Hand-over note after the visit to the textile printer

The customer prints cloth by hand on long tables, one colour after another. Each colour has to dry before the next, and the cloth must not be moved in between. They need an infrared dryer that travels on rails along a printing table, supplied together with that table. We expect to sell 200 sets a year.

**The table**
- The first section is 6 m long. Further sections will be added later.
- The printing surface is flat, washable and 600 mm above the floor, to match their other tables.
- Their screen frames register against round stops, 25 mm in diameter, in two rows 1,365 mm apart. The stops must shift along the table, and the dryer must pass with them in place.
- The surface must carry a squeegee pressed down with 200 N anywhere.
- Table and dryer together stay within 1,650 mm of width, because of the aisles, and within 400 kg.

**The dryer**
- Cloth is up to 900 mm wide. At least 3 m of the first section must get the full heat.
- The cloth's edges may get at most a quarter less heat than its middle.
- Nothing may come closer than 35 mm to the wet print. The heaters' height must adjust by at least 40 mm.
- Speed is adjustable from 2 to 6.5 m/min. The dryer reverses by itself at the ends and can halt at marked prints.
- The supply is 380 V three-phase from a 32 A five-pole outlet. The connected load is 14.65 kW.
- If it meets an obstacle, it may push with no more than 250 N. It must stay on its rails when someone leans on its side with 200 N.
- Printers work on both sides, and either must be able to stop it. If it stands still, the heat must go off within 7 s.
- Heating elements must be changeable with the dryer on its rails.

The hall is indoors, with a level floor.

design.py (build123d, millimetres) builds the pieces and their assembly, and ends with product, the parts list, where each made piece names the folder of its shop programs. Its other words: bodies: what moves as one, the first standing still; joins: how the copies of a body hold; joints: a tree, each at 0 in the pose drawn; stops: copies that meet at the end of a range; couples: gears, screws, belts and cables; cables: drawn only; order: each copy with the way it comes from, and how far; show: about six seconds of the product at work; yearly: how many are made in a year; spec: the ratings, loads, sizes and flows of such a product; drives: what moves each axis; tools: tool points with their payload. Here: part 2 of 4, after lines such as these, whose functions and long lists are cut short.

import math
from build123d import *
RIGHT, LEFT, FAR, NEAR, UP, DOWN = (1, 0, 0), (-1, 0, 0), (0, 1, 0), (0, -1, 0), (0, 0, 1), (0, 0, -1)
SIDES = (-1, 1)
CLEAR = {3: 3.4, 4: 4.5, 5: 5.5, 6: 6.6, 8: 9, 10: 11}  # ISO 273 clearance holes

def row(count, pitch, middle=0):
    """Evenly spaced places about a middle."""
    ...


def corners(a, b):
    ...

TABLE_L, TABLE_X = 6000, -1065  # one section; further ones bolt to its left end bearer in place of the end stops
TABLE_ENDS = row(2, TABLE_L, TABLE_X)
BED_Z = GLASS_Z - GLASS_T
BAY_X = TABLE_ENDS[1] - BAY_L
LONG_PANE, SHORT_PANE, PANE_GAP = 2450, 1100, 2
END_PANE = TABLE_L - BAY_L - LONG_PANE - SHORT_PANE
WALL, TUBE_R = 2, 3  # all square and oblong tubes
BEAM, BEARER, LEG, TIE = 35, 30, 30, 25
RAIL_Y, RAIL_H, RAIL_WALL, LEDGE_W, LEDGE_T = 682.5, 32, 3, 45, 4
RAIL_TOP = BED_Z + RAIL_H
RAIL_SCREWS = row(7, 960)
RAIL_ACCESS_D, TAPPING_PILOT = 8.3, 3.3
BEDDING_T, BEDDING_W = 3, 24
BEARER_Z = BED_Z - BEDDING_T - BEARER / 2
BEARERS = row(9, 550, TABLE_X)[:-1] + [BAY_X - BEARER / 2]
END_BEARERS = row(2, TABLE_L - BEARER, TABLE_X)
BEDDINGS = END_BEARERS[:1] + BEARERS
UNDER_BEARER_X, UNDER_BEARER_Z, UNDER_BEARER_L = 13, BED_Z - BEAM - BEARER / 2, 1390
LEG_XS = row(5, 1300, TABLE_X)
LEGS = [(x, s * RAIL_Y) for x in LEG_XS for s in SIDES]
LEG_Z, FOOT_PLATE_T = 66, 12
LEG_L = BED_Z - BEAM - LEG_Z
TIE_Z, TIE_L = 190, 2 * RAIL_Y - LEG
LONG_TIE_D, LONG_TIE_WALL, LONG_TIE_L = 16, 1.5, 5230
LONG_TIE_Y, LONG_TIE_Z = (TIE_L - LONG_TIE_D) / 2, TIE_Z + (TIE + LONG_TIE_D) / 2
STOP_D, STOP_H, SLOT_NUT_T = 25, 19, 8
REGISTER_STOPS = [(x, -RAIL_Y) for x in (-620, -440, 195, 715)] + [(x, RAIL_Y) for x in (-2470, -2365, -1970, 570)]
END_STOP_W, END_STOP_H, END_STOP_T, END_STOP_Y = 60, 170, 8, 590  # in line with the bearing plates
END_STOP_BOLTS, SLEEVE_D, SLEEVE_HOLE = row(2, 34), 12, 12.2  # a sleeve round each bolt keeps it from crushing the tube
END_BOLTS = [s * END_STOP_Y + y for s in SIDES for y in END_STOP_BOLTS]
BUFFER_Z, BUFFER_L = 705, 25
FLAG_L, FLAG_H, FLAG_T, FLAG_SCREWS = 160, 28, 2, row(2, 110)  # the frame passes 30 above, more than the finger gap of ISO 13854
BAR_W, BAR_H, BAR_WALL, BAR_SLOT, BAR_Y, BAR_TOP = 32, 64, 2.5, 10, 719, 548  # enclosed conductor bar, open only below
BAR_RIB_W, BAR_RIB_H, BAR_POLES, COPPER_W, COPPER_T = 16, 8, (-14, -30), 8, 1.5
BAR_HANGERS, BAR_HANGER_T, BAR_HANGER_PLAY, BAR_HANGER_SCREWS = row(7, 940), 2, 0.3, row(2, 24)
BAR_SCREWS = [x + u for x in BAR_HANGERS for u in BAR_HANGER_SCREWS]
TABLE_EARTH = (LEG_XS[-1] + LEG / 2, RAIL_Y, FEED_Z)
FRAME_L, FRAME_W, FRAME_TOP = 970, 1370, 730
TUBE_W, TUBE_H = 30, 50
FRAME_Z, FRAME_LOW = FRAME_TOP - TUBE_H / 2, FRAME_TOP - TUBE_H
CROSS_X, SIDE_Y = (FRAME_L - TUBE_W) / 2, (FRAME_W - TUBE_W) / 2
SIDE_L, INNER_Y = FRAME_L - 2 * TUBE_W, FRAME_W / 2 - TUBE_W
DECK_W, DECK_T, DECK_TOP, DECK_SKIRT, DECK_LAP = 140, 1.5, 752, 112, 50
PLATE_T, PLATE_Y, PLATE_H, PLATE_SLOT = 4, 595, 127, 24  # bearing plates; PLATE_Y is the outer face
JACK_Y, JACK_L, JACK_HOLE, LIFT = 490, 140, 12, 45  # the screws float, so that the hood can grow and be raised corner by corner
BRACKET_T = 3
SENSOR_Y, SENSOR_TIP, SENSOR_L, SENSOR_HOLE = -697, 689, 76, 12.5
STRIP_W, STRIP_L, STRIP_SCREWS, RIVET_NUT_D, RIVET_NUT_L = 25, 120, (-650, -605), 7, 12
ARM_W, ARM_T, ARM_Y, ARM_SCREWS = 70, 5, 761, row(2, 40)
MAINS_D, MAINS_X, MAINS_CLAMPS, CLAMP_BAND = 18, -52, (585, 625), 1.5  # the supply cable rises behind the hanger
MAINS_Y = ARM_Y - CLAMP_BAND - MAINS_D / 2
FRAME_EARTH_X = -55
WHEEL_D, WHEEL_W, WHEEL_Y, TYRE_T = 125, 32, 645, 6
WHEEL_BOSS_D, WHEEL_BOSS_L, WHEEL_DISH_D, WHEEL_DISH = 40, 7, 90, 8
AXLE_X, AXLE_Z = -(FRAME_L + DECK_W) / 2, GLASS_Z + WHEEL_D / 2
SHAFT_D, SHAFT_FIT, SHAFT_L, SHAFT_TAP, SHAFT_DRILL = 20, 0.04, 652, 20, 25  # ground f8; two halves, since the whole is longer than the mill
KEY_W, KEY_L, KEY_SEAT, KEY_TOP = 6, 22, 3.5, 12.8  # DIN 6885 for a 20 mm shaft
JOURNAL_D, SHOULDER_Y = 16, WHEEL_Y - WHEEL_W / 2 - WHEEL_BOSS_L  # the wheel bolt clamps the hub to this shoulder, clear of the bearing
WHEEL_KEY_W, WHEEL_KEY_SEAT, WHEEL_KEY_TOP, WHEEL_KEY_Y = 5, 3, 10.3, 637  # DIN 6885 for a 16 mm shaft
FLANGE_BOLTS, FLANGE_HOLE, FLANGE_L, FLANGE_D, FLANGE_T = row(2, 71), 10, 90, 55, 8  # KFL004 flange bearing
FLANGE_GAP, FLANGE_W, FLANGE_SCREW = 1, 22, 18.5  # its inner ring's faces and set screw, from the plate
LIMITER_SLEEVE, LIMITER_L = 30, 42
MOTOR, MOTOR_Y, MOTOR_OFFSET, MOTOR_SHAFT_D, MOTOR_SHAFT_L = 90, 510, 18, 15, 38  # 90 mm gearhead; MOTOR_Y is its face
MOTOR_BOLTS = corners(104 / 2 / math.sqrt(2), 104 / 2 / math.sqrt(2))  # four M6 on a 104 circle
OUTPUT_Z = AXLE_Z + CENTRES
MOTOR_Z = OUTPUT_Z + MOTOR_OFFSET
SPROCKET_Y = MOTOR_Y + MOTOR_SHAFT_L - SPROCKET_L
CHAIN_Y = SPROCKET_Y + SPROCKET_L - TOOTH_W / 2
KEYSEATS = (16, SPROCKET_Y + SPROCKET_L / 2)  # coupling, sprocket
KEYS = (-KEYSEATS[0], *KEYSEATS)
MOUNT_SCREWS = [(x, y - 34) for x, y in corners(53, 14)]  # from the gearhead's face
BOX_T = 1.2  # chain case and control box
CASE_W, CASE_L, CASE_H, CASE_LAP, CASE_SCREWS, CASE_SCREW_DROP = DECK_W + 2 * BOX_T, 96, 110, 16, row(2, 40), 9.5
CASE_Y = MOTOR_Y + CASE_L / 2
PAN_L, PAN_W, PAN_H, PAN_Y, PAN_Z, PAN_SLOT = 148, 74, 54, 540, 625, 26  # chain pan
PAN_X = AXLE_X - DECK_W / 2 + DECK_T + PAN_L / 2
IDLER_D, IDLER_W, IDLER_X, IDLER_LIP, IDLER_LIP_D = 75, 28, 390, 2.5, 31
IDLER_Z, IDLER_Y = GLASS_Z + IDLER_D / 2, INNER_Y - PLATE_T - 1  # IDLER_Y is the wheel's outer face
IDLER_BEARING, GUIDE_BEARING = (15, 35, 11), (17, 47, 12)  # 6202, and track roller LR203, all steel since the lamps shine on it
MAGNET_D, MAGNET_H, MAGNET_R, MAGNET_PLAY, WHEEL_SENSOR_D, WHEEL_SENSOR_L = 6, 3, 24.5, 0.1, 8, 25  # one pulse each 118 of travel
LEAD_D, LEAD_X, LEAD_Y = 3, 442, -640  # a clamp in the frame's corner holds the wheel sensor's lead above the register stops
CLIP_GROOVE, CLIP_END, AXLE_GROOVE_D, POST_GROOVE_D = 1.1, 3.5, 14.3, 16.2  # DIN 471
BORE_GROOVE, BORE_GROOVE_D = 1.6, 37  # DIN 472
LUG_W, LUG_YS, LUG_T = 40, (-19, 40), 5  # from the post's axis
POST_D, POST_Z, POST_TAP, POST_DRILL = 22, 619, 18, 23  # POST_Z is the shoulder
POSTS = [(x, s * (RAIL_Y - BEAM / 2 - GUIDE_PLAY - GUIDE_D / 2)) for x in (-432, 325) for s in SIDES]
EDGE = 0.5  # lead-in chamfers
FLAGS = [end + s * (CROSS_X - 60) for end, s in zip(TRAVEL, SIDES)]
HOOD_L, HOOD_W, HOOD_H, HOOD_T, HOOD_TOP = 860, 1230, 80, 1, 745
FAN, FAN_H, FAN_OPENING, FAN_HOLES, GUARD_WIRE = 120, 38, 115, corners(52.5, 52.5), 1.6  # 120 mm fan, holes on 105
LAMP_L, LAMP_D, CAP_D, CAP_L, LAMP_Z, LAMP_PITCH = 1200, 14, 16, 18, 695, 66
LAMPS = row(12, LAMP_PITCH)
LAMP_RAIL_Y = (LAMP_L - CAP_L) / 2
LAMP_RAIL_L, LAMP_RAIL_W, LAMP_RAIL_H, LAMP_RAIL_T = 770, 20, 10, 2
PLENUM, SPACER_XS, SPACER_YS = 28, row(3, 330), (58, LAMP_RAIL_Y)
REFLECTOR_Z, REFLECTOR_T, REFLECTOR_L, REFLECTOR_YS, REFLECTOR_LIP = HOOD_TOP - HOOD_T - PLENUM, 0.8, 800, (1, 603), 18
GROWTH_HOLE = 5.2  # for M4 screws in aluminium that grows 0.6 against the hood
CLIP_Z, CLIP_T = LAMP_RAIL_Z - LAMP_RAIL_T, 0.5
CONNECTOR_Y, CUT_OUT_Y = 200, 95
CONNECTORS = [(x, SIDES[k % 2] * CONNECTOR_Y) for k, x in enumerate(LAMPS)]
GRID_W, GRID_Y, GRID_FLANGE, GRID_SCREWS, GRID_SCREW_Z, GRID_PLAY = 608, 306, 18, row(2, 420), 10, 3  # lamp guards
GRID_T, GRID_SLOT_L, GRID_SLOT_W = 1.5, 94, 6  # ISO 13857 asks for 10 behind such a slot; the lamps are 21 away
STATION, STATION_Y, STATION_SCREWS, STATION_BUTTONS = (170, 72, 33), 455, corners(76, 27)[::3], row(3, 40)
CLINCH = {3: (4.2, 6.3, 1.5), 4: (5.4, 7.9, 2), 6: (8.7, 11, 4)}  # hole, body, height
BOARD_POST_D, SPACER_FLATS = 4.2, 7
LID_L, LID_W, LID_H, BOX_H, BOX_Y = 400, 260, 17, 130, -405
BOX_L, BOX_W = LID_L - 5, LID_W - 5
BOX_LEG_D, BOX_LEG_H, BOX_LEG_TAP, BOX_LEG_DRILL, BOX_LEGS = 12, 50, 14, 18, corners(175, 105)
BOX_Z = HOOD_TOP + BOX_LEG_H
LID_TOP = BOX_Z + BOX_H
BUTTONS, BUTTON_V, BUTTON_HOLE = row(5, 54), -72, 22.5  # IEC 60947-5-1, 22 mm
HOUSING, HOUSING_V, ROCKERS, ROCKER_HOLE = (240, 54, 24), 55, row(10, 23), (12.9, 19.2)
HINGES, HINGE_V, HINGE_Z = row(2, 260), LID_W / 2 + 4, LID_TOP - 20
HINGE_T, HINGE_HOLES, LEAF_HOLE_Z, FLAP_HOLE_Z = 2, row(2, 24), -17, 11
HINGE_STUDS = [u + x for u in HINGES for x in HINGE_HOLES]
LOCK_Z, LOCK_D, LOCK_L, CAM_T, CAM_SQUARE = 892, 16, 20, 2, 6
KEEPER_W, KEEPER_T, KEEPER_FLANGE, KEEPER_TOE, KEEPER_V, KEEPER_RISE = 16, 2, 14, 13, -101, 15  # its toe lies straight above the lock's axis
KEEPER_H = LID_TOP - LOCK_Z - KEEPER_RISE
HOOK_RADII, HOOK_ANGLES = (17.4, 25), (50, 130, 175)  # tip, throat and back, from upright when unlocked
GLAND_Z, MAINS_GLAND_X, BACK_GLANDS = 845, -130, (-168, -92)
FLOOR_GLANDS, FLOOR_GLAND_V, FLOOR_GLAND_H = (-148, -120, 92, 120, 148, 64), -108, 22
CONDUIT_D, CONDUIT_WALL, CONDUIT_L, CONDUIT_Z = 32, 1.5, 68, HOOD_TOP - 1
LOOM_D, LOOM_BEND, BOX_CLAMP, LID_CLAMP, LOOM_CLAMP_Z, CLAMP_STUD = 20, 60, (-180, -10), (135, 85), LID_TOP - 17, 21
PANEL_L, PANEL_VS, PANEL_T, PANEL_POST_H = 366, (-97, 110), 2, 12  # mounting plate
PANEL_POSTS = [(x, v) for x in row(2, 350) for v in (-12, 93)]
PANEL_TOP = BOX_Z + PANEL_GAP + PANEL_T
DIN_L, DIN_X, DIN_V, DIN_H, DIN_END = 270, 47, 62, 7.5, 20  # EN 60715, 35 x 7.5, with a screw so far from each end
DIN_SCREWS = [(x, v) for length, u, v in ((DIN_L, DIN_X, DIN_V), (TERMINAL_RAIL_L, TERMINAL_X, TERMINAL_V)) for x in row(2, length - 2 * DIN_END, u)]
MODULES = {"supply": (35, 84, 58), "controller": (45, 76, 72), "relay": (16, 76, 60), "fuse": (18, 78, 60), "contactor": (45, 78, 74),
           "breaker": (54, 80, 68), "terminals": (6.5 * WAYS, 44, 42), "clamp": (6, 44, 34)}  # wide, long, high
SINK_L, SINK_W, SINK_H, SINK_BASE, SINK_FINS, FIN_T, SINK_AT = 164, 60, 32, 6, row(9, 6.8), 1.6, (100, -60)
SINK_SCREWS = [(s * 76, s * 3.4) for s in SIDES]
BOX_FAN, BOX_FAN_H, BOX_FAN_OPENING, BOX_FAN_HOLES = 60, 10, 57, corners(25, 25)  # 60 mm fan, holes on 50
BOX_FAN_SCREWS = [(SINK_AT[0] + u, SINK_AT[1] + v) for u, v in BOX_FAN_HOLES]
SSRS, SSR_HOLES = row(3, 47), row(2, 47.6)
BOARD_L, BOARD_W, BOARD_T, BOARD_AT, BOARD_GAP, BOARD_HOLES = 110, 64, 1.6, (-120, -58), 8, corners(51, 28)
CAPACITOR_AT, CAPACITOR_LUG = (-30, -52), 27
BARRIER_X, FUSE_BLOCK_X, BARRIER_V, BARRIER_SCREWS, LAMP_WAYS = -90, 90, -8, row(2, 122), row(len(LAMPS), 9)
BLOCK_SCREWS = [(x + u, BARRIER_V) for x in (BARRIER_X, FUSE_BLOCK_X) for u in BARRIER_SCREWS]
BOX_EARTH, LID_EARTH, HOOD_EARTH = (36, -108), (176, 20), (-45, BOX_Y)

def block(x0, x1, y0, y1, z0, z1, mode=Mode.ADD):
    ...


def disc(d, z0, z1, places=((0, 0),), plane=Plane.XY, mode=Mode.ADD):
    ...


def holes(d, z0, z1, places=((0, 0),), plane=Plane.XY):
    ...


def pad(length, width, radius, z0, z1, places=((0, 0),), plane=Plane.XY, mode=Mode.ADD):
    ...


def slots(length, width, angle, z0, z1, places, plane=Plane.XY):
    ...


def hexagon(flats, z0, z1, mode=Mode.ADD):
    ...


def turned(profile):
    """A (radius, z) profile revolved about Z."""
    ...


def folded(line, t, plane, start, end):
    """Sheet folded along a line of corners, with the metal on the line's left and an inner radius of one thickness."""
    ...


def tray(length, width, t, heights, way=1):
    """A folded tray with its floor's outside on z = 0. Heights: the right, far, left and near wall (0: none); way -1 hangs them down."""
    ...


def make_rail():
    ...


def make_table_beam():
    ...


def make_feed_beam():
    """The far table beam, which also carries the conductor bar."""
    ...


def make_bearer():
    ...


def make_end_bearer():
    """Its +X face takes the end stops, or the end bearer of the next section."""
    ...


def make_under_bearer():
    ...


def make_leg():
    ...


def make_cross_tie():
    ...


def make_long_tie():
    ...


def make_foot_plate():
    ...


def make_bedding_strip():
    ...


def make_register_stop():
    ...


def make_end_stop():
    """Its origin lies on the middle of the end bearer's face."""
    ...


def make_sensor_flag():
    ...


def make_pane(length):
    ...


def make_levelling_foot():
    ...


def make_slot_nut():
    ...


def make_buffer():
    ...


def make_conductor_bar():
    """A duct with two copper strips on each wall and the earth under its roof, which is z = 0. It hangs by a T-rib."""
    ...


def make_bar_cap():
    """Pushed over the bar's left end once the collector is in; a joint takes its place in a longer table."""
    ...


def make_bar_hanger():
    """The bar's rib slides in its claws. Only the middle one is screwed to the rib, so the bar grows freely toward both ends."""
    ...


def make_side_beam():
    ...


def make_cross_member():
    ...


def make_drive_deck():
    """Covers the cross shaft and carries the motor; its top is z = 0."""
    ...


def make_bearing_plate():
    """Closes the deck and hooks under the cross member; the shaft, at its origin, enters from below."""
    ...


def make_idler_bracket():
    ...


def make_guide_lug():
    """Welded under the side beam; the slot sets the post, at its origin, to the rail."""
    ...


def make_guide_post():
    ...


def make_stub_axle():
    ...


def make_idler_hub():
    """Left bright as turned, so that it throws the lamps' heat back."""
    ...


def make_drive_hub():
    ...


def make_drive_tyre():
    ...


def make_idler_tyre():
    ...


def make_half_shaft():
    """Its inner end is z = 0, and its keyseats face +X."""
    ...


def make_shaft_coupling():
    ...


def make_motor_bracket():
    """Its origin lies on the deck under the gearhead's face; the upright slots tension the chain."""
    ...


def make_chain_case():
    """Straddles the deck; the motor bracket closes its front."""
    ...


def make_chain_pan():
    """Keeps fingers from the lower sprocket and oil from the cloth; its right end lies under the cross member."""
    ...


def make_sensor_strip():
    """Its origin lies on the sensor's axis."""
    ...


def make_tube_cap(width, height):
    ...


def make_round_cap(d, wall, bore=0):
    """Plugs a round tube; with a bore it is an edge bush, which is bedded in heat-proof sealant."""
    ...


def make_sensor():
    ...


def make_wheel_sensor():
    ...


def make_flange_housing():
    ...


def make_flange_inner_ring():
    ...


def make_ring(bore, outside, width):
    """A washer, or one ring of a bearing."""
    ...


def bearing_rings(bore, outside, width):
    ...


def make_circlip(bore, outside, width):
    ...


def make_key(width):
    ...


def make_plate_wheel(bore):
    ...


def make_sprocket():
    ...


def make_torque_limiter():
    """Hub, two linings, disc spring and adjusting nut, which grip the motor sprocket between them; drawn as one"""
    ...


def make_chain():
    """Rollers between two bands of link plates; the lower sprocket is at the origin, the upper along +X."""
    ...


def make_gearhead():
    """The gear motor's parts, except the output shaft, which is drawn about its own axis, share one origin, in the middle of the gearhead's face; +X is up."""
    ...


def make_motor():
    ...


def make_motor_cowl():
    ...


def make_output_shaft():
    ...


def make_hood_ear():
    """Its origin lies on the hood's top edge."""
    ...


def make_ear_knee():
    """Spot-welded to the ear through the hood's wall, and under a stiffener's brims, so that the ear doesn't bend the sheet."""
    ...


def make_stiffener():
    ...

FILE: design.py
def make_reflector():
    """The far panel, with its top at z = 0; the near one is the same, turned half round."""
    half, lip, t = REFLECTOR_L / 2, REFLECTOR_LIP, REFLECTOR_T
    with BuildPart() as reflector:
        folded([(half + lip, -lip), (half, 0), (-half, 0), (-half - lip, -lip)], t, Plane.XZ, -REFLECTOR_YS[1], -REFLECTOR_YS[0])
        slots(60, 8, 90, -t, 0, [(x, y) for x in row(11, LAMP_PITCH) for y in row(4, 120, 330)])  # air passes between the lamps
        holes(GROWTH_HOLE, -t, 0, [(x, y) for x in SPACER_XS for y in SPACER_YS])
        holes(11, -t, 0, [(x, LAMP_RAIL_Y) for x in LAMPS])  # over the clip nuts
        holes(CLEAR[3], -t, 0, CONNECTORS[1::2])
        holes(CLEAR[4], -t, 0, [(0, CUT_OUT_Y)])
    return reflector.part


def make_lamp_rail():
    half, t = LAMP_RAIL_W / 2, LAMP_RAIL_T
    with BuildPart() as rail:
        with BuildSketch(Plane.YZ):
            Polygon((-half, 0), (half, 0), (half, t), (t - half, t), (t - half, LAMP_RAIL_H), (-half, LAMP_RAIL_H), align=None)
        extrude(amount=LAMP_RAIL_L / 2, both=True)
        holes(GROWTH_HOLE, 0, t, [(x, 0) for x in SPACER_XS])
        holes(CLINCH[4][0], 0, t, [(x, 0) for x in LAMPS])
    return rail.part


def make_lamp_guard():
    """Keeps fingers and lifted cloth off the lamps. It slides on two pins at the left, and drops out when its two right screws are undone."""
    with BuildPart() as guard:
        tray(HOOD_L - 2 * HOOD_T - GRID_PLAY, GRID_W, GRID_T, [GRID_FLANGE] * 4)
        holes(TAPPING_PILOT, 0, HOOD_L, [(y, GRID_SCREW_Z) for y in GRID_SCREWS], Plane.YZ)
        holes(5, -HOOD_L, 0, [(y, GRID_SCREW_Z) for y in GRID_SCREWS], Plane.YZ)
        slots(GRID_SLOT_L, GRID_SLOT_W, 90, 0, GRID_T, [(x, y) for x in row(102, GRID_SLOT_W + 2) for y in row(6, GRID_SLOT_L + 4)])
    return guard.part


def make_lamp():
    """Its leads plug into the caps, so it is changed with the reflector in place."""
    with BuildPart() as lamp:
        disc(LAMP_D, -LAMP_L / 2, LAMP_L / 2)
        disc(CAP_D, -LAMP_L / 2, CAP_L - LAMP_L / 2)
        disc(CAP_D, LAMP_L / 2 - CAP_L, LAMP_L / 2)
    return lamp.part


def make_lamp_clip():
    """A spring clip about the lamp's axis, a little closer than the cap that it grips."""
    jaw, back = CAP_D / 2 - 0.1, CLIP_Z - LAMP_Z
    with BuildPart() as clip:
        with BuildSketch(Plane.XZ):
            for grow, mode in ((CLIP_T, Mode.ADD), (0, Mode.SUBTRACT)):
                Circle(jaw + grow, mode=mode)
                Rectangle(11 + 2 * grow, back - CLIP_T + grow, align=(Align.CENTER, Align.MIN), mode=mode)
                Polygon((-9 - grow, -9), (9 + grow, -9), (6 + grow, 0), (-6 - grow, 0), align=None, mode=mode)
        extrude(amount=5, both=True)
        holes(CLEAR[4], back - CLIP_T, back)
    return clip.part


def make_lamp_connector():
    with BuildPart() as connector:
        pad(24, 20, 2, 0, 15)
        holes(4.5, 12, 15, corners(7, 5))
        holes(3, 0, 8)
    return connector.part


def make_cut_out():
    with BuildPart() as cut_out:
        hexagon(17, 0, 3)
        disc(16, 3, 13)
        disc(4, -6, 0)
        block(-14, 14, -3, 3, 12, 13)
        disc(4, 13, 19)  # reset button
    return cut_out.part


def make_fan_frame():
    with BuildPart() as frame:
        pad(FAN, FAN, 6, 0, 4)
        pad(FAN, FAN, 6, FAN_H - 4, FAN_H)
        disc(FAN - 1.5, 0, FAN_H)
        with BuildSketch():
            with PolarLocations(0, 2, angular_range=180):
                Rectangle(FAN - 1, 56)  # flat sides
                with Locations(*[(0, s * 28) for s in SIDES]):
                    Rectangle(FAN, 2)  # upright ribs
        extrude(amount=FAN_H)
        holes(FAN_OPENING, 0, FAN_H)
        holes(CLEAR[4], 0, FAN_H, FAN_HOLES)
        with BuildSketch():
            Circle(27)
            Rectangle(FAN - 2, 5, rotation=45)
            Rectangle(FAN - 2, 5, rotation=-45)
        extrude(amount=4)
        disc(46, 4, 28)  # stator
        holes(6.06, 8, 28)
    return frame.part


def make_fan_rotor():
    with BuildPart() as rotor:
        with Locations((0, 0, 20)), PolarLocations(40, 5):
            Box(42, 42, 1.6, rotation=(-35, 0, 0))
        disc(FAN_OPENING - 3, 6, 35, mode=Mode.INTERSECT)
        turned([(0, 6), (27, 6), (27, 32), (24, 35), (0, 35)])
        holes(49, 6, 30)
        disc(6, 8, 30)
    return rotor.part


def make_fan_guard():
    wire, reach = GUARD_WIRE / 2, math.hypot(*FAN_HOLES[0]) - 3.5
    with BuildPart() as guard:
        disc(9, 0, GUARD_WIRE, FAN_HOLES)
        disc(14, 0, GUARD_WIRE)
        with Locations((0, 0, wire)), PolarLocations((reach + 5) / 2, 4, 45):
            Cylinder(wire - 0.05, reach - 5, rotation=(0, 90, 0))
        with Locations((0, 0, 2.1)):
            for radius in row(6, 8, 36):
                Torus(radius, wire)
        holes(CLEAR[4], 0, GUARD_WIRE, FAN_HOLES)
    return guard.part


def make_station_base():
    length, width, high = STATION
    with BuildPart() as base:
        pad(length - 2, width - 2, 6, 0, high)
        holes(CLEAR[4], 0, 3, STATION_SCREWS)
        holes(9, 3, high, STATION_SCREWS)
    return base.part


def make_station_cover():
    length, width, high = STATION
    with BuildPart() as cover:
        pad(length, width, 7, 0, high)
        fillet(cover.edges().group_by(Axis.Z)[-1], 3)
        holes(7, high - 5, high, corners(length / 2 - 9, width / 2 - 9))
        holes(9, 0, high, STATION_SCREWS)
        holes(22, 10, high, [(x, 0) for x in STATION_BUTTONS])
        disc(22, -length / 2 - 16, -length / 2, [(0, 15)], Plane.YZ)  # cable entry
    return cover.part


def make_station_button():
    with BuildPart() as button:
        turned([(0, -20), (11, -20), (11, 0), (14.5, 0), (14.5, 11), (13, 13), (11.5, 13), (11.5, 15), (0, 15)])
    return button.part


# ================================================================ control box
def make_box_leg():
    with BuildPart() as leg:
        disc(BOX_LEG_D, 0, BOX_LEG_H)
        chamfer(leg.edges().filter_by(GeomType.CIRCLE), EDGE)
        for d, depth in ((6, BOX_LEG_TAP), (5, BOX_LEG_DRILL)):
            holes(d, 0, depth)
            holes(d, BOX_LEG_H - depth, BOX_LEG_H)
    return leg.part


def make_control_box():
    with BuildPart() as box:
        tray(BOX_L, BOX_W, BOX_T, [BOX_H - BOX_T] * 4)
        holes(CLEAR[6], 0, BOX_T, BOX_LEGS)
        holes(4, 0, BOX_T, PANEL_POSTS)
        holes(CONDUIT_D + 0.2, 0, BOX_T)
        holes(12.3, 0, BOX_T, [(x, FLOOR_GLAND_V) for x in FLOOR_GLANDS])
        holes(5, 0, BOX_T, [BOX_EARTH])
        holes(LOCK_D + 0.3, 0, BOX_W, [(0, LOCK_Z - BOX_Z)], Plane.XZ)
        holes(16.3, -BOX_W, 0, [(x, GLAND_Z - BOX_Z) for x in BACK_GLANDS], Plane.XZ)
        holes(32.3, -BOX_W, 0, [(MAINS_GLAND_X, GLAND_Z - BOX_Z)], Plane.XZ)
        holes(3, -BOX_W, 0, [(x, HINGE_Z + LEAF_HOLE_Z - BOX_Z) for x in HINGE_STUDS], Plane.XZ)
        holes(CLINCH[3][0], 0, BOX_T, BOX_FAN_SCREWS)
        # The box fan blows up through a grille into the heat sink's fins; the air leaves by the left wall and the back of the floor
        for v in row(9, 6):
            slots(round(math.sqrt(BOX_FAN_OPENING ** 2 - 4 * v * v)) - 2, 4, 0, 0, BOX_T, [(SINK_AT[0], SINK_AT[1] + v)])
        slots(50, 4, 90, -BOX_L, 0, [(v, 55) for v in row(10, 12, -30)], Plane.YZ)
        slots(40, 4, 0, 0, BOX_T, [(167, v) for v in row(8, 10, 40)])
    return box.part


def make_lid():
    with BuildPart() as lid:
        tray(LID_L, LID_W, BOX_T, [LID_H] * 4, -1)
        holes(BUTTON_HOLE, -BOX_T, 0, [(x, BUTTON_V) for x in BUTTONS])
        pad(HOUSING[0] - 12, HOUSING[1] - 24, 5, -BOX_T, 0, [(0, HOUSING_V)], mode=Mode.SUBTRACT)
        holes(3, -LID_W, 0, [(x, HINGE_Z + FLAP_HOLE_Z - LID_TOP) for x in HINGE_STUDS], Plane.XZ)
    return lid.part


def make_switch_housing():
    length, width, high = HOUSING
    with BuildPart() as housing:
        tray(length, width, BOX_T, [high] * 4, -1)
        with BuildSketch():
            with Locations(*[(x, 0) for x in ROCKERS]):
                Rectangle(*ROCKER_HOLE)
        extrude(amount=-BOX_T, mode=Mode.SUBTRACT)
    return housing.part


def make_keeper():
    with BuildPart() as keeper:
        folded([(KEEPER_FLANGE, 0), (0, 0), (0, BOX_T - KEEPER_H), (-KEEPER_TOE, BOX_T - KEEPER_H)], KEEPER_T, Plane.YZ, -KEEPER_W / 2, KEEPER_W / 2)
    return keeper.part


def make_lock_tongue():
    """A hook that curves about the lock's axis, so a pull on the lid can't turn it."""
    (inner, outer), (tip, throat, back) = HOOK_RADII, HOOK_ANGLES
    with BuildPart() as cam:
        for start, end, root in ((tip, throat, inner), (throat, back, 0)):
            with BuildSketch(Plane.XZ.rotated((0, 0, start))):
                Polygon((root, 0), (outer, 0), (outer, CAM_T), (root, CAM_T), align=None)
            revolve(axis=Axis.Z, revolution_arc=end - start)
        disc(22, 0, CAM_T)
        with BuildSketch():
            Rectangle(CAM_SQUARE + 0.2, CAM_SQUARE + 0.2)
        extrude(amount=CAM_T, mode=Mode.SUBTRACT)
    return cam.part


def make_conduit():
    return make_ring(CONDUIT_D - 2 * CONDUIT_WALL, CONDUIT_D, CONDUIT_L)


def make_cable_clamp(d, reach):
    """A loop about X, whose foot lies at z = reach."""
    with BuildPart() as clamp:
        disc(d + 2 * CLAMP_BAND, -4, 4, plane=Plane.YZ)
        block(-4, 4, -3, 3, 0, reach)
        pad(14, CLAMP_STUD + 12, 2, reach - 2, reach, [(0, CLAMP_STUD / 2)])
        holes(CLEAR[5], reach - 2, reach, [(0, CLAMP_STUD)])
        holes(d, -7, 7, plane=Plane.YZ)
    return clamp.part


def panel_nuts():
    """The M4 press nuts of the mounting plate: rails, barrier strip, fuse block, capacitor, heat sink."""
    return DIN_SCREWS + BLOCK_SCREWS + [(CAPACITOR_AT[0], CAPACITOR_AT[1] - CAPACITOR_LUG)] + [(SINK_AT[0] + u, SINK_AT[1] + v) for u, v in SINK_SCREWS]


def make_mounting_plate():
    with BuildPart() as plate:
        pad(PANEL_L, PANEL_VS[1] - PANEL_VS[0], 5, 0, PANEL_T, [(0, sum(PANEL_VS) / 2)])
        holes(CONDUIT_D + 4, 0, PANEL_T)
        holes(CLEAR[4], 0, PANEL_T, PANEL_POSTS)
        holes(CLINCH[4][0], 0, PANEL_T, panel_nuts())
        pad(BOX_FAN + 2, BOX_FAN + 2, 3, 0, PANEL_T, [SINK_AT], mode=Mode.SUBTRACT)  # the box fan drops in through it
        holes(BOARD_POST_D, 0, PANEL_T, [(BOARD_AT[0] + u, BOARD_AT[1] + v) for u, v in BOARD_HOLES])
    return plate.part


def sink_section():
    root = SINK_H - SINK_BASE
    fins = [p for v in SINK_FINS for p in ((v - FIN_T / 2, root), (v - FIN_T / 2, 0), (v + FIN_T / 2, 0), (v + FIN_T / 2, root))]
    return [(-SINK_W / 2, 0), *fins[2:-2], (SINK_W / 2, 0), (SINK_W / 2, SINK_H), (-SINK_W / 2, SINK_H)]


def make_heat_sink():
    with BuildPart() as sink:
        with BuildSketch(Plane.YZ):
            Polygon(*sink_section(), align=None)
        extrude(amount=SINK_L / 2, both=True)
        holes(4, 0, SINK_H, [(x, v) for x in SSRS for v in SSR_HOLES])
        holes(CLEAR[4], 0, SINK_H, SINK_SCREWS)
    return sink.part


def make_box_fan():
    with BuildPart() as frame:
        pad(BOX_FAN, BOX_FAN, 4, 0, BOX_FAN_H)
        holes(BOX_FAN_OPENING, 0, BOX_FAN_H)
        holes(CLEAR[3], 0, BOX_FAN_H, BOX_FAN_HOLES)
        with BuildSketch(Plane.XY.offset(BOX_FAN_H)):
            Circle(13)
            Rectangle(BOX_FAN, 3, rotation=45)
            Rectangle(BOX_FAN, 3, rotation=-45)
        extrude(amount=-1.5)
        disc(21, 3, BOX_FAN_H)  # stator
        holes(3.06, 3, 8)
    return frame.part


def make_box_fan_rotor():
    with BuildPart() as rotor:
        with Locations((0, 0, 4.5)), PolarLocations(20, 7):
            Box(18, 10, 1, rotation=(35, 0, 0))
        disc(BOX_FAN_OPENING - 2, 1, 8, mode=Mode.INTERSECT)
        disc(26, 1, 8)
        holes(22, 2.5, 8)
        disc(3, 2.5, 8)
    return rotor.part


def make_control_board():
    with BuildPart() as board:
        block(-BOARD_L / 2, BOARD_L / 2, -BOARD_W / 2, BOARD_W / 2, 0, BOARD_T)
        holes(3.2, 0, BOARD_T, BOARD_HOLES)
    return board.part


def make_din_rail(length):
    half = [(17.5, DIN_H), (12.5, DIN_H), (12.5, 1)]
    with BuildPart() as rail:
        folded(half + [(-v, z) for v, z in reversed(half)], 1, Plane.YZ, -length / 2, length / 2)
        holes(CLEAR[4], 0, 1, [(x, 0) for x in row(2, length - 2 * DIN_END)])
    return rail.part


def make_module(kind, poles):
    """Switchgear for the 35 mm rail, whose top is z = 0: terminal shoulders, a raised front, and two catches."""
    wide, long, high = MODULES[kind]
    with BuildPart() as module:
        block(-wide / 2, wide / 2, -long / 2, long / 2, 0, high - 6 if kind == "terminals" else high - 18)
        pad(wide - 1, long * 0.55, 1, 0, high)
        holes(4.5, high - 22, high, [(x, s * (long / 2 - 5)) for x in row(poles, wide / poles) for s in SIDES])
        with BuildSketch(Plane.YZ):
            Polygon((17.6, 0), (17.6, -1.05), (17, -1.05), (17.8, -5), (19, -5), (19, 0), align=None)
            mirror(about=Plane.YZ)
        extrude(amount=wide / 2 - 1, both=True)
    return module.part


def make_solid_state_relay():
    with BuildPart() as relay:
        pad(45, 58, 2, 0, 23)
        slots(20, 10, 90, 3, 23, [(0, s * 28.5) for s in SIDES])
        holes(CLEAR[4], 0, 3, [(0, v) for v in SSR_HOLES])
        holes(9, 20, 23, corners(14, 22))
    return relay.part


def make_barrier_strip():
    """The upper tier joins the lamps' live wires; the lower one, behind it, is their neutral bar."""
    with BuildPart() as strip:
        pad(132, 30, 2, 0, 3)
        block(-55, 55, -15, 15, 3, 16)
        block(-55, 55, -15, 5, 16, 28)
        pad(7.5, 9, 0.5, 12, 16, [(x, 11) for x in LAMP_WAYS], mode=Mode.SUBTRACT)
        pad(7.5, 24, 0.5, 24, 28, [(x, -5) for x in LAMP_WAYS], mode=Mode.SUBTRACT)
        holes(CLEAR[4], 0, 3, [(x, 0) for x in BARRIER_SCREWS])
    return strip.part


def make_fuse_block():
    """An upright holder for each lamp; three bars at the back feed four each."""
    with BuildPart() as fuses:
        pad(132, 34, 2, 0, 3)
        block(-55, 55, -17, 17, 3, 16)
        disc(8.4, 16, 36, [(x, 0) for x in LAMP_WAYS])
        block(-55, 55, -0.6, 0.6, 34.5, 36, Mode.SUBTRACT)
        holes(5.5, 12, 16, [(x, s * 12) for x in LAMP_WAYS for s in SIDES])
        holes(CLEAR[4], 0, 3, [(x, 0) for x in BARRIER_SCREWS])
    return fuses.part


def make_capacitor():
    with BuildPart() as capacitor:
        pad(26, 42, 3, 0, 36)
        pad(12, 16, 3, 0, 3, [(0, 2 - CAPACITOR_LUG)])
        holes(CLEAR[4], 0, 3, [(0, -CAPACITOR_LUG)])
    return capacitor.part


def make_control(head):
    """A 22 mm panel control: its head above the panel at z = 0, thread and contacts below."""
    with BuildPart() as control:
        turned([(0, -36), (10, -36), (10, -12), (11, -12), (11, 0), *head])
    return control.part


def make_stop_button():
    return make_control([(14.5, 0), (14.5, 12), (12, 13), (12, 21), (20, 21), (20, 26), (17, 29), (9, 31), (0, 31.5)])


def make_push_button():
    return make_control([(14.5, 0), (14.5, 13), (13, 15), (11.5, 15), (11.5, 17), (0, 17)])


def make_heat_selector():
    with BuildPart() as selector:
        add(make_control([(16, 0), (16, 3), (11, 6), (0, 6)]))
        pad(6, 22, 2, 6, 15)
    return selector.part


def make_speed_knob():
    with BuildPart() as knob:
        add(make_control([(13, 0), (13, 2), (8.5, 2), (8.5, 8), (10.5, 10), (10.5, 20), (9.5, 21), (0, 21)]))
        with BuildSketch(Plane.XY.offset(10)):
            with PolarLocations(11.2, 12):
                Circle(1.5)
        extrude(amount=11, mode=Mode.SUBTRACT)
    return knob.part


def make_rocker():
    with BuildPart() as rocker:
        block(-9.5, 9.5, -6.35, 6.35, -11, 0)
        block(-10.5, 10.5, -7.5, 7.5, 0, 2)
        for s in SIDES:
            block(s * 3.1, s * 3.9, -2.4, 2.4, -17.1, -11)
        with BuildSketch(Plane.XZ):
            Polygon((-8.3, 2), (8.3, 2), (8.3, 5.1), (-8.3, 3.1), align=None)
        extrude(amount=5, both=True)
        with BuildSketch(Plane.XZ):  # sprung wings
            Polygon((9.5, -1.25), (10, -1.25), (9.5, -8), align=None)
            mirror(about=Plane.YZ)
        extrude(amount=3, both=True)
    return rocker.part


def make_hinge_leaf():
    """The fixed leaf with its two knuckles and the pin, about the pin's axis X."""
    wall = BOX_W / 2 - HINGE_V
    with BuildPart() as leaf:
        block(-20, 20, wall, wall + HINGE_T, -26, -5)
        holes(CLEAR[3], 0, -wall, [(x, LEAF_HOLE_Z) for x in HINGE_HOLES], Plane.XZ)
        for x0, x1 in ((-20, -10.1), (10.1, 20)):
            disc(7, x0, x1, plane=Plane.YZ)
            block(x0, x1, wall, 0, -7, -1.5)
        disc(3, -20, 20, plane=Plane.YZ)
    return leaf.part


def make_hinge_flap():
    skirt = LID_W / 2 - HINGE_V
    with BuildPart() as flap:
        block(-20, 20, skirt, skirt + HINGE_T, 4.5, 17)
        holes(CLEAR[3], 0, -skirt, [(x, FLAP_HOLE_Z) for x in HINGE_HOLES], Plane.XZ)
        block(-10, 10, skirt, skirt + HINGE_T, 0, 5)
        disc(7, -10, 10, plane=Plane.YZ)
        holes(3, -10, 10, plane=Plane.YZ)
    return flap.part


def make_lock_case():
    with BuildPart() as case:
        turned([(5.55, -LOCK_L), (LOCK_D / 2, -LOCK_L), (LOCK_D / 2, 0), (11, 0), (11, 3), (9, 6), (5.55, 6)])
    return case.part


def make_lock_plug():
    end = -LOCK_L - 0.5
    with BuildPart() as plug:
        disc(11, end, 8)
        pad(4, 20, 1.5, 6.5, 18)
        block(-CAM_SQUARE / 2, CAM_SQUARE / 2, -CAM_SQUARE / 2, CAM_SQUARE / 2, end - CAM_T + 0.2, end)
        holes(4, end - CAM_T, end + 8)
    return plug.part


def make_gland(thread, flats, high, cable):
    with BuildPart() as gland:
        turned([(cable / 2, -8), (thread / 2, -8), (thread / 2, 0), (flats * 0.4, 0), (flats * 0.4, 5.5), (flats * 0.555, 5.5),
                (flats * 0.555, high - 6), (flats * 0.4, high), (cable / 2, high)])
        hexagon(flats, 0, 3.5)
        holes(cable, 0, 3.5)
    return gland.part


# ================================================================ standard fasteners
SOCKET_HEAD = {5: (8.5, 4), 6: (10, 5), 8: (13, 6)}  # ISO 4762: head, key
BUTTON_HEAD = {5: (9.5, 2.75, 3), 6: (10.5, 3.3, 4), 8: (14, 4.4, 5)}  # ISO 7380: head, height, key
PAN_HEAD = {3: (5.6, 2.4), 4: (8, 3.1), 4.2: (8, 3.5)}  # ISO 7045 and tapping screws
HEXAGON = {3: (5.5, 2, 2.4), 4: (7, 2.8, 3.2), 4.2: (7, 2.8, 0), 5: (8, 3.5, 4.7), 6: (10, 4, 5.2), 8: (13, 5.3, 6.8),
           10: (16, 6.4, 8.4), 12: (18, 7.5, 10.8)}  # flats, head, nut
LOCK_NUT_H = {3: 4, 4: 5, 5: 6.2, 6: 7, 8: 9.2, 10: 11.4}


def make_socket_screw(d, length):
    head, key = SOCKET_HEAD[d]
    with BuildPart() as screw:
        turned([(0, -length), (d / 2, -length), (d / 2, 0), (head / 2, 0), (head / 2, 0.9 * d), (0.45 * head, d), (0, d)])
        hexagon(key, 0.45 * d, d, Mode.SUBTRACT)
    return screw.part


def make_button_screw(d, length):
    head, high, key = BUTTON_HEAD[d]
    with BuildPart() as screw:
        turned([(0, -length), (d / 2, -length), (d / 2, 0), (head / 2, 0), (head / 2, 0.15 * high), (0.42 * head, 0.55 * high),
                (0.6 * key, high), (0, high)])
        hexagon(key, 0.4 * high, high, Mode.SUBTRACT)
    return screw.part


def make_pan_screw(d, length):
    head, high = PAN_HEAD[d]
    with BuildPart() as screw:
        turned([(0, -length), (d / 2, -length), (d / 2, 0), (head / 2, 0), (head / 2, 0.45 * high), (0.3 * head, high), (0, high)])
        with BuildSketch(Plane.XY.offset(high)):
            Rectangle(d, 0.2 * d)
            Rectangle(0.2 * d, d)
        extrude(amount=-0.6 * high, mode=Mode.SUBTRACT)
    return screw.part


def make_bolt(d, length):
    flats, high, _ = HEXAGON[d]
    with BuildPart() as bolt:
        hexagon(flats, 0, high)
        disc(d, -length, 0)
    return bolt.part


def make_nut(d, flats=None, high=None):
    with BuildPart() as nut:
        hexagon(flats or HEXAGON[d][0], 0, high or HEXAGON[d][2])
        holes(d, 0, high or HEXAGON[d][2])
    return nut.part


def make_lock_nut(d):
    flats, _, high = HEXAGON[d]
    with BuildPart() as nut:
        add(make_nut(d))
        turned([(d / 2, high), (0.47 * flats, high), (0.4 * flats, LOCK_NUT_H[d]), (d / 2, LOCK_NUT_H[d])])
    return nut.part


def make_clinch_nut(d):
    shank, body, high = CLINCH[d]
    with BuildPart() as nut:
        turned([(d / 2, -0.9), (shank / 2, -0.9), (shank / 2, 0), (body / 2, 0), (body / 2, high), (d / 2, high)])
    return nut.part


def make_set_screw(length):
    with BuildPart() as screw:
        disc(5, -length, 0)
        hexagon(2.5, -3, 0, Mode.SUBTRACT)
    return screw.part


def make_stud(d, length):
    with BuildPart() as stud:
        disc(d, 0, length)
    return stud.part


# ================================================================ assembly
def at(x, y, z, way=UP, side=None):
    """The place of a piece whose Z points along way and whose X points along side."""
    return Location(Plane(origin=(x, y, z), x_dir=side or (FAR if way[0] else RIGHT), z_dir=way))


def in_box(u, v, z, way=UP, side=None):
    return at(u, BOX_Y + v, z, way, side)


def along(s):
    return (s, 0, 0)


def across(s):
    return (0, s, 0)


HOOD_UNDER, BOX_FLOOR, LID_UNDER = HOOD_TOP - HOOD_T, BOX_Z + BOX_T, LID_TOP - BOX_T
DIN_TOP, SINK_TOP, HOUSING_TOP = PANEL_TOP + DIN_H, PANEL_TOP + SINK_H, LID_TOP + HOUSING[2]
JACK_HEAD = HOOD_TOP + HEXAGON[10][2] + LIFT
WEB_Y = WHEEL_Y + WHEEL_W / 2 - WHEEL_DISH
IDLER_BEARINGS = [(s, s * (IDLER_Y - IDLER_LIP - k * IDLER_BEARING[2])) for s in SIDES for k in (0, 1)]
IDLER_CLIP_Y = IDLER_Y - IDLER_LIP - 2 * IDLER_BEARING[2]
CAM_V = -BOX_W / 2 + LOCK_L + 0.5 + CAM_T
BOARD_POSTS = [(BOARD_AT[0] + u, BOARD_AT[1] + v) for u, v in BOARD_HOLES]
EARTH_POINTS = [at(*HOOD_EARTH, HOOD_UNDER, DOWN), in_box(*BOX_EARTH, BOX_FLOOR), in_box(*LID_EARTH, LID_UNDER, DOWN),
                at(FRAME_EARTH_X, SIDE_Y, FRAME_TOP), at(*TABLE_EARTH, RIGHT)]
CLAMP_POINTS = [in_box(BOX_T - BOX_L / 2, BOX_CLAMP[1], LOOM_CLAMP_Z - CLAMP_STUD, RIGHT), in_box(LID_CLAMP[0], LID_CLAMP[1] + CLAMP_STUD, LID_UNDER, DOWN),
                at(SIDE_L / 2, LEAD_Y + CLAMP_STUD, FRAME_Z, LEFT)]
END_POINTS = [at(x, y, BEARER_Z, along(s)) for x, s in zip(TABLE_ENDS, SIDES) for y in END_BOLTS]
WHEEL_SENSOR_Y, WHEEL_SENSOR_Z = PLATE_T - INNER_Y, IDLER_Z + MAGNET_R
HINGE_POINTS = [in_box(u, w / 2 - BOX_T, HINGE_Z + z, FAR) for w, z in ((BOX_W, LEAF_HOLE_Z), (LID_W, FLAP_HOLE_Z)) for u in HINGE_STUDS]
GRID_POINTS = [(s * GRID_Y + v, HOOD_TOP - HOOD_H + GRID_SCREW_Z) for s in SIDES for v in GRID_SCREWS]

if __name__ == "__main__":
    rail, bearer, leg, cross_tie, long_tie = make_rail(), make_bearer(), make_leg(), make_cross_tie(), make_long_tie()
    foot_plate, foot, bedding, register_stop, end_stop = make_foot_plate(), make_levelling_foot(), make_bedding_strip(), make_register_stop(), make_end_stop()
    flag, end_bearer, slot_nut, buffer, bar_hanger = make_sensor_flag(), make_end_bearer(), make_slot_nut(), make_buffer(), make_bar_hanger()
    cross_member, idler_bracket, guide_post, tube_cap = make_cross_member(), make_idler_bracket(), make_guide_post(), make_tube_cap(TUBE_W, TUBE_H)
    beam_cap, bearer_cap, round_cap = make_tube_cap(BEAM, BEAM), make_tube_cap(BEARER, BEARER), make_round_cap(LONG_TIE_D, LONG_TIE_WALL)
    conduit_bush, mains_clamp = make_round_cap(CONDUIT_D, CONDUIT_WALL, 27), make_cable_clamp(MAINS_D, ARM_Y - MAINS_Y)
    guide_lug, magnet, wheel_key, knee, cut_out = make_guide_lug(), make_stud(MAGNET_D, MAGNET_H), make_key(WHEEL_KEY_W), make_ear_knee(), make_cut_out()
    side_beam, bearing_plate, half_shaft, end_sleeve = make_side_beam(), make_bearing_plate(), make_half_shaft(), make_ring(8.4, SLEEVE_D, BEARER - WALL)
    drive_hub, drive_tyre, idler_hub, idler_tyre, stub_axle = make_drive_hub(), make_drive_tyre(), make_idler_hub(), make_idler_tyre(), make_stub_axle()
    flange_housing, flange_insert, key, set_screw = make_flange_housing(), make_flange_inner_ring(), make_key(KEY_W), make_set_screw(8)
    idler_inner, idler_outer = bearing_rings(*IDLER_BEARING)
    guide_inner, guide_outer = bearing_rings(*GUIDE_BEARING)
    axle_clip, post_clip, bore_clip = make_circlip(AXLE_GROOVE_D, 18.7, 1), make_circlip(POST_GROOVE_D, 20.8, 1), make_circlip(30.2, BORE_GROOVE_D, 1.5)
    sensor_strip, sensor, ear, stiffener, reflector = make_sensor_strip(), make_sensor(), make_hood_ear(), make_stiffener(), make_reflector()
    lamp_rail, lamp_guard, lamp, lamp_clip, connector = make_lamp_rail(), make_lamp_guard(), make_lamp(), make_lamp_clip(), make_lamp_connector()
    fan_frame, fan_rotor, fan_guard, station_button = make_fan_frame(), make_fan_rotor(), make_fan_guard(), make_station_button()
    box_leg, push_button, rocker, hinge_leaf, hinge_flap = make_box_leg(), make_push_button(), make_rocker(), make_hinge_leaf(), make_hinge_flap()
    relay, solid_state_relay, rail_clamp = make_module("relay", 3), make_solid_state_relay(), make_module("clamp", 1)
    stud3, stud4, stud5, rivet_nut = make_stud(3, 8), make_stud(4, 10), make_stud(5, 12), make_ring(5, RIVET_NUT_D, RIVET_NUT_L)
    small_gland, back_gland, small_gland_nut, back_gland_nut = make_gland(12, 15, FLOOR_GLAND_H, 6), make_gland(16, 19, 25, 10), make_nut(12, 15, 3), make_nut(16, 19, 3)
    spacer, plate_post, board_post = make_nut(4, SPACER_FLATS, PLENUM), make_nut(4, SPACER_FLATS, PANEL_POST_H), make_ring(3, BOARD_POST_D, BOARD_GAP)
    plate_stud, post_screw, m8x50, washer4, washer8 = make_stud(4, 6), make_socket_screw(8, 20), make_bolt(8, 50), make_ring(4.3, 12, 1), make_ring(8.4, 16, 1.6)
    m3x6, m3x14, m4x6, m4x8, m4x12, m4x40, m4x45 = make_pan_screw(3, 6), make_pan_screw(3, 14), *[make_pan_screw(4, length) for length in (6, 8, 12, 40, 45)]
    m5x16, m6x12, m8x12 = make_button_screw(5, 16), make_button_screw(6, 12), make_button_screw(8, 12)
    strip_screw, motor_screw, stop_screw, tapping_screw = make_socket_screw(5, 16), make_socket_screw(6, 16), make_socket_screw(8, 30), make_pan_screw(4.2, 9.5)
    case_screw, m6x20, m8x16, m8x25, height_screw = make_bolt(4.2, 9.5), make_bolt(6, 20), make_bolt(8, 16), make_bolt(8, 25), make_bolt(10, JACK_L)
    nut4, nut5, nut10, nut12, thin_nut = make_nut(4), make_nut(5), make_nut(10), make_nut(12), make_nut(10, high=5)
    lock_nut = {d: make_lock_nut(d) for d in LOCK_NUT_H}
    sensor_nut, button_nut, clinch3, clinch4, clinch6 = make_nut(12, high=6), make_ring(22, 28, 6), *[make_clinch_nut(d) for d in CLINCH]
    washer6, washer10, wheel_washer, ring_terminal = make_ring(6.4, 12, 1.6), make_ring(10.5, 20, 2), make_ring(6.6, 22, 2), make_ring(5.3, 10, 1)

    assembly = Compound(children=[
        at(TABLE_X, -RAIL_Y, BED_Z - BEAM / 2) * make_table_beam(),  # Table beam-1
        at(TABLE_X, RAIL_Y, BED_Z - BEAM / 2) * make_feed_beam(),  # Feed beam-1
        *[at(x, 0, BEARER_Z) * bearer for x in BEARERS],  # Bearer
        *[at(x, 0, BEARER_Z, UP, along(s)) * end_bearer for x, s in zip(END_BEARERS, SIDES)],  # End bearer
        at(UNDER_BEARER_X, 0, UNDER_BEARER_Z) * make_under_bearer(),  # Under bearer-1
        *[at(x, y, LEG_Z + LEG_L / 2) * leg for x, y in LEGS],  # Leg
        *[at(x, 0, TIE_Z) * cross_tie for x in LEG_XS],  # Cross tie
        *[at(TABLE_X, s * LONG_TIE_Y, LONG_TIE_Z) * long_tie for s in SIDES],  # Long tie
        *[at(x, t * RAIL_Y, BED_Z - BEAM / 2, along(s)) * beam_cap for x, s in zip(TABLE_ENDS, SIDES) for t in SIDES],  # Beam cap
        *[at(UNDER_BEARER_X, s * UNDER_BEARER_L / 2, UNDER_BEARER_Z, across(s)) * bearer_cap for s in SIDES],  # Bearer cap
        *[at(TABLE_X + s * LONG_TIE_L / 2, y, LONG_TIE_Z, along(s)) * round_cap for s, y in corners(1, LONG_TIE_Y)],  # Round cap
        *[at(x, y, LEG_Z - FOOT_PLATE_T) * foot_plate for x, y in LEGS],  # Foot plate
        *[at(x, y, 0) * foot for x, y in LEGS],  # Levelling foot
        *[at(x, y, LEG_Z - FOOT_PLATE_T, DOWN) * nut12 for x, y in LEGS],  # Foot nut
        *[at(TABLE_X, s * RAIL_Y, BED_Z, UP, along(-s)) * rail for s in SIDES],  # Rail
        *[at(TABLE_X + x, s * RAIL_Y, BED_Z + RAIL_WALL) * tapping_screw for s in SIDES for x in RAIL_SCREWS],  # Rail screw
        *[at(x, 0, BED_Z - BEDDING_T) * bedding for x in BEDDINGS],  # Bedding strip
        at(TABLE_ENDS[0] + LONG_PANE / 2, 0, BED_Z) * make_pane(LONG_PANE),  # Long pane-1
        at(TABLE_ENDS[0] + LONG_PANE + SHORT_PANE / 2, 0, BED_Z) * make_pane(SHORT_PANE),  # Short pane-1
        at(BAY_X - END_PANE / 2, 0, BED_Z) * make_pane(END_PANE),  # End pane-1
        *[at(x, y, RAIL_TOP) * register_stop for x, y in REGISTER_STOPS],  # Register stop
        *[at(x, y, RAIL_TOP + STOP_H) * stop_screw for x, y in REGISTER_STOPS],  # Register screw
        *[at(x, y, RAIL_TOP - RAIL_WALL) * slot_nut for x, y in REGISTER_STOPS],  # Slot nut
        *[at(x + u, -RAIL_Y, RAIL_TOP - RAIL_WALL) * slot_nut for x in FLAGS for u in FLAG_SCREWS],  # Slot nut
        *[at(x, -RAIL_Y, RAIL_TOP) * flag for x in FLAGS],  # Sensor flag
        *[at(x + u, -RAIL_Y, RAIL_TOP + FLAG_T) * m8x12 for x in FLAGS for u in FLAG_SCREWS],  # Flag screw
        *[at(x, t * END_STOP_Y, BEARER_Z, along(s), across(s)) * end_stop for x, s in zip(TABLE_ENDS, SIDES) for t in SIDES],  # End stop
        *[place * Pos(0, 0, END_STOP_T) * m8x50 for place in END_POINTS],  # End bolt
        *[place * Pos(0, 0, -BEARER) * end_sleeve for place in END_POINTS],  # End sleeve
        *[place * at(0, 0, -BEARER, DOWN) * washer8 for place in END_POINTS],  # End washer
        *[place * at(0, 0, -BEARER - 1.6, DOWN) * lock_nut[8] for place in END_POINTS],  # End nut
        *[at(x, t * END_STOP_Y, BUFFER_Z, along(-s)) * buffer for x, s in zip(TABLE_ENDS, SIDES) for t in SIDES],  # Buffer
        at(TABLE_X, BAR_Y, BAR_TOP) * make_conductor_bar(),  # Conductor bar-1
        at(TABLE_ENDS[0], BAR_Y, BAR_TOP) * make_bar_cap(),  # Bar cap-1
        *[at(TABLE_X + x, BAR_Y, BAR_TOP) * bar_hanger for x in BAR_HANGERS],  # Bar hanger
        at(TABLE_X, BAR_Y, BAR_TOP + BAR_RIB_H + BAR_HANGER_PLAY + BAR_HANGER_T) * tapping_screw,  # Anchor screw-1
        *[at(TABLE_X + x, RAIL_Y + BEAM / 2 + BAR_HANGER_T, BED_Z - BEAM / 2, FAR) * tapping_screw for x in BAR_SCREWS],  # Bar screw

        *[at(0, s * SIDE_Y, FRAME_Z) * side_beam for s in SIDES],  # Side beam
        *[at(s * CROSS_X, 0, FRAME_Z) * cross_member for s in SIDES],  # Cross member
        *[at(x, s * FRAME_W / 2, FRAME_Z, across(s)) * tube_cap for x, s in corners(CROSS_X, 1)],  # Tube cap
        at(AXLE_X, 0, DECK_TOP) * make_drive_deck(),  # Drive deck-1
        *[at(AXLE_X, y, AXLE_Z, NEAR) * bearing_plate for y in (PLATE_T - PLATE_Y, PLATE_Y)],  # Bearing plate
        *[at(IDLER_X, s * INNER_Y, IDLER_Z, across(-s), along(s)) * idler_bracket for s in SIDES],  # Idler bracket
        *[at(x, y, FRAME_LOW - LUG_T, UP, along(math.copysign(1, y))) * guide_lug for x, y in POSTS],  # Guide lug
        *[at(x, y, POST_Z, DOWN) * guide_post for x, y in POSTS],  # Guide post
        *[at(x, y, FRAME_LOW) * washer8 for x, y in POSTS],  # Post washer
        *[at(x, y, FRAME_LOW + 1.6) * post_screw for x, y in POSTS],  # Post screw
        *[at(x, y, POST_Z, DOWN) * guide_inner for x, y in POSTS],  # Guide inner ring
        *[at(x, y, POST_Z, DOWN) * guide_outer for x, y in POSTS],  # Guide outer ring
        *[at(x, y, POST_Z - GUIDE_BEARING[2], DOWN) * post_clip for x, y in POSTS],  # Post circlip
        *[at(IDLER_X, s * (INNER_Y - PLATE_T), IDLER_Z, across(-s)) * stub_axle for s in SIDES],  # Stub axle
        *[at(IDLER_X, s * INNER_Y, IDLER_Z, across(s)) * m8x16 for s in SIDES],  # Axle bolt
        *[at(IDLER_X, s * IDLER_Y, IDLER_Z, across(-s), DOWN) * idler_hub for s in SIDES],  # Idler hub
        *[at(IDLER_X, s * IDLER_Y, IDLER_Z, across(-s), DOWN) * idler_tyre for s in SIDES],  # Idler tyre
        *[at(IDLER_X, y, IDLER_Z, across(-s)) * idler_inner for s, y in IDLER_BEARINGS],  # Idler inner ring
        *[at(IDLER_X, y, IDLER_Z, across(-s)) * idler_outer for s, y in IDLER_BEARINGS],  # Idler outer ring
        *[at(IDLER_X, s * IDLER_CLIP_Y, IDLER_Z, across(-s)) * axle_clip for s in SIDES],  # Axle circlip
        *[at(IDLER_X, s * IDLER_CLIP_Y, IDLER_Z, across(-s)) * bore_clip for s in SIDES],  # Hub circlip
        *[at(IDLER_X + s * MAGNET_R, MAGNET_PLAY - IDLER_Y, IDLER_Z, FAR) * magnet for s in SIDES],  # Wheel magnet
        at(IDLER_X, WHEEL_SENSOR_Y, WHEEL_SENSOR_Z, NEAR) * make_wheel_sensor(),  # Wheel sensor-1
        at(IDLER_X, -INNER_Y, WHEEL_SENSOR_Z, NEAR) * make_nut(WHEEL_SENSOR_D, high=4),  # Wheel sensor nut-1
        at(LEAD_X, LEAD_Y, FRAME_Z, RIGHT, DOWN) * make_cable_clamp(LEAD_D, SIDE_L / 2 - LEAD_X),  # Sensor cable clamp-1

        *[at(AXLE_X, 0, AXLE_Z, across(s), UP) * half_shaft for s in SIDES],  # Half shaft
        at(AXLE_X, 0, AXLE_Z, FAR, UP) * make_shaft_coupling(),  # Shaft coupling-1
        *[at(AXLE_X, s * KEYSEATS[0], AXLE_Z + 20.5) * set_screw for s in SIDES],  # Coupling screw
        *[at(AXLE_X, y, AXLE_Z + SHAFT_D / 2 - KEY_SEAT) * key for y in KEYS],  # Shaft key
        *[at(AXLE_X, s * WHEEL_KEY_Y, AXLE_Z + JOURNAL_D / 2 - WHEEL_KEY_SEAT) * wheel_key for s in SIDES],  # Wheel key
        *[at(AXLE_X, s * PLATE_Y, AXLE_Z, across(s)) * flange_housing for s in SIDES],  # Flange bearing
        *[at(AXLE_X, s * PLATE_Y, AXLE_Z, across(s), UP) * flange_insert for s in SIDES],  # Flange inner ring
        *[at(AXLE_X, s * (PLATE_Y + FLANGE_SCREW), AXLE_Z + (SHAFT_D - SHAFT_FIT) / 2 + 5) * make_set_screw(5) for s in SIDES],  # Bearing set screw
        *[at(AXLE_X + u, s * (PLATE_Y + FLANGE_T), AXLE_Z, across(s)) * washer8 for s in SIDES for u in FLANGE_BOLTS],  # Flange washer
        *[at(AXLE_X + u, s * (PLATE_Y + FLANGE_T + 1.6), AXLE_Z, across(s)) * m8x25 for s in SIDES for u in FLANGE_BOLTS],  # Flange bolt
        *[at(AXLE_X + u, s * (PLATE_Y - PLATE_T), AXLE_Z, across(-s)) * lock_nut[8] for s in SIDES for u in FLANGE_BOLTS],  # Flange nut
        *[at(AXLE_X, s * (WHEEL_Y - WHEEL_W / 2), AXLE_Z, across(s), UP) * drive_hub for s in SIDES],  # Drive hub
        *[at(AXLE_X, s * (WHEEL_Y - WHEEL_W / 2), AXLE_Z, across(s), DOWN) * drive_tyre for s in SIDES],  # Drive tyre
        *[at(AXLE_X, s * WEB_Y, AXLE_Z, across(s)) * wheel_washer for s in SIDES],  # Wheel washer
        *[at(AXLE_X, s * (WEB_Y + 2), AXLE_Z, across(s)) * m6x20 for s in SIDES],  # Wheel bolt
        at(AXLE_X, SPROCKET_Y, AXLE_Z, FAR, UP) * make_sprocket(),  # Axle sprocket-1
        at(AXLE_X, SPROCKET_Y, OUTPUT_Z, FAR, UP) * make_torque_limiter(),  # Torque limiter-1
        at(AXLE_X, SPROCKET_Y, OUTPUT_Z, FAR, UP) * make_plate_wheel(LIMITER_SLEEVE + 0.1),  # Motor sprocket-1
        *[at(AXLE_X, SPROCKET_Y + 10, z) * set_screw for z in (AXLE_Z + 20.5, OUTPUT_Z + 17.5)],  # Set screw
        at(AXLE_X, CHAIN_Y, AXLE_Z, FAR, UP) * make_chain(),  # Chain-1
        at(AXLE_X, MOTOR_Y, DECK_TOP) * make_motor_bracket(),  # Motor bracket-1
        *[at(AXLE_X + u, MOTOR_Y + v, DECK_TOP - DECK_T, DOWN) * clinch6 for u, v in MOUNT_SCREWS],  # Deck nut
        *[at(AXLE_X + u, MOTOR_Y + v, DECK_TOP + BRACKET_T) * m6x12 for u, v in MOUNT_SCREWS],  # Deck screw
        at(AXLE_X, MOTOR_Y, MOTOR_Z, FAR, UP) * make_gearhead(),  # Gearhead-1
        at(AXLE_X, MOTOR_Y, MOTOR_Z, FAR, UP) * make_motor(),  # Motor-1
        at(AXLE_X, MOTOR_Y, MOTOR_Z, FAR, UP) * make_motor_cowl(),  # Motor cowl-1
        at(AXLE_X, MOTOR_Y, OUTPUT_Z, FAR, UP) * make_output_shaft(),  # Output shaft-1
        at(AXLE_X, KEYSEATS[1], OUTPUT_Z + 4.5) * make_key(5),  # Output key-1
        *[at(AXLE_X + u, MOTOR_Y + BRACKET_T, MOTOR_Z + w, FAR) * washer6 for u, w in MOTOR_BOLTS],  # Motor washer
        *[at(AXLE_X + u, MOTOR_Y + BRACKET_T + 1.6, MOTOR_Z + w, FAR) * motor_screw for u, w in MOTOR_BOLTS],  # Motor screw
        at(AXLE_X, CASE_Y, DECK_TOP + CASE_H) * make_chain_case(),  # Chain case-1
        *[at(AXLE_X + s * CASE_W / 2, CASE_Y + y, DECK_TOP - CASE_SCREW_DROP, along(s)) * case_screw for s in SIDES for y in CASE_SCREWS],  # Case screw
        at(PAN_X, PAN_Y, PAN_Z) * make_chain_pan(),  # Chain pan-1
        *[at(AXLE_X - DECK_W / 2, PAN_Y + y, AXLE_Z, LEFT) * case_screw for y in CASE_SCREWS],  # Case screw

        *[at(s * CROSS_X, SENSOR_Y, FRAME_TOP) * sensor_strip for s in SIDES],  # Sensor strip
        *[at(s * CROSS_X, y, FRAME_TOP, DOWN) * rivet_nut for s in SIDES for y in STRIP_SCREWS],  # Rivet nut
        *[at(s * CROSS_X, y, FRAME_TOP + BRACKET_T) * strip_screw for s in SIDES for y in STRIP_SCREWS],  # Strip screw
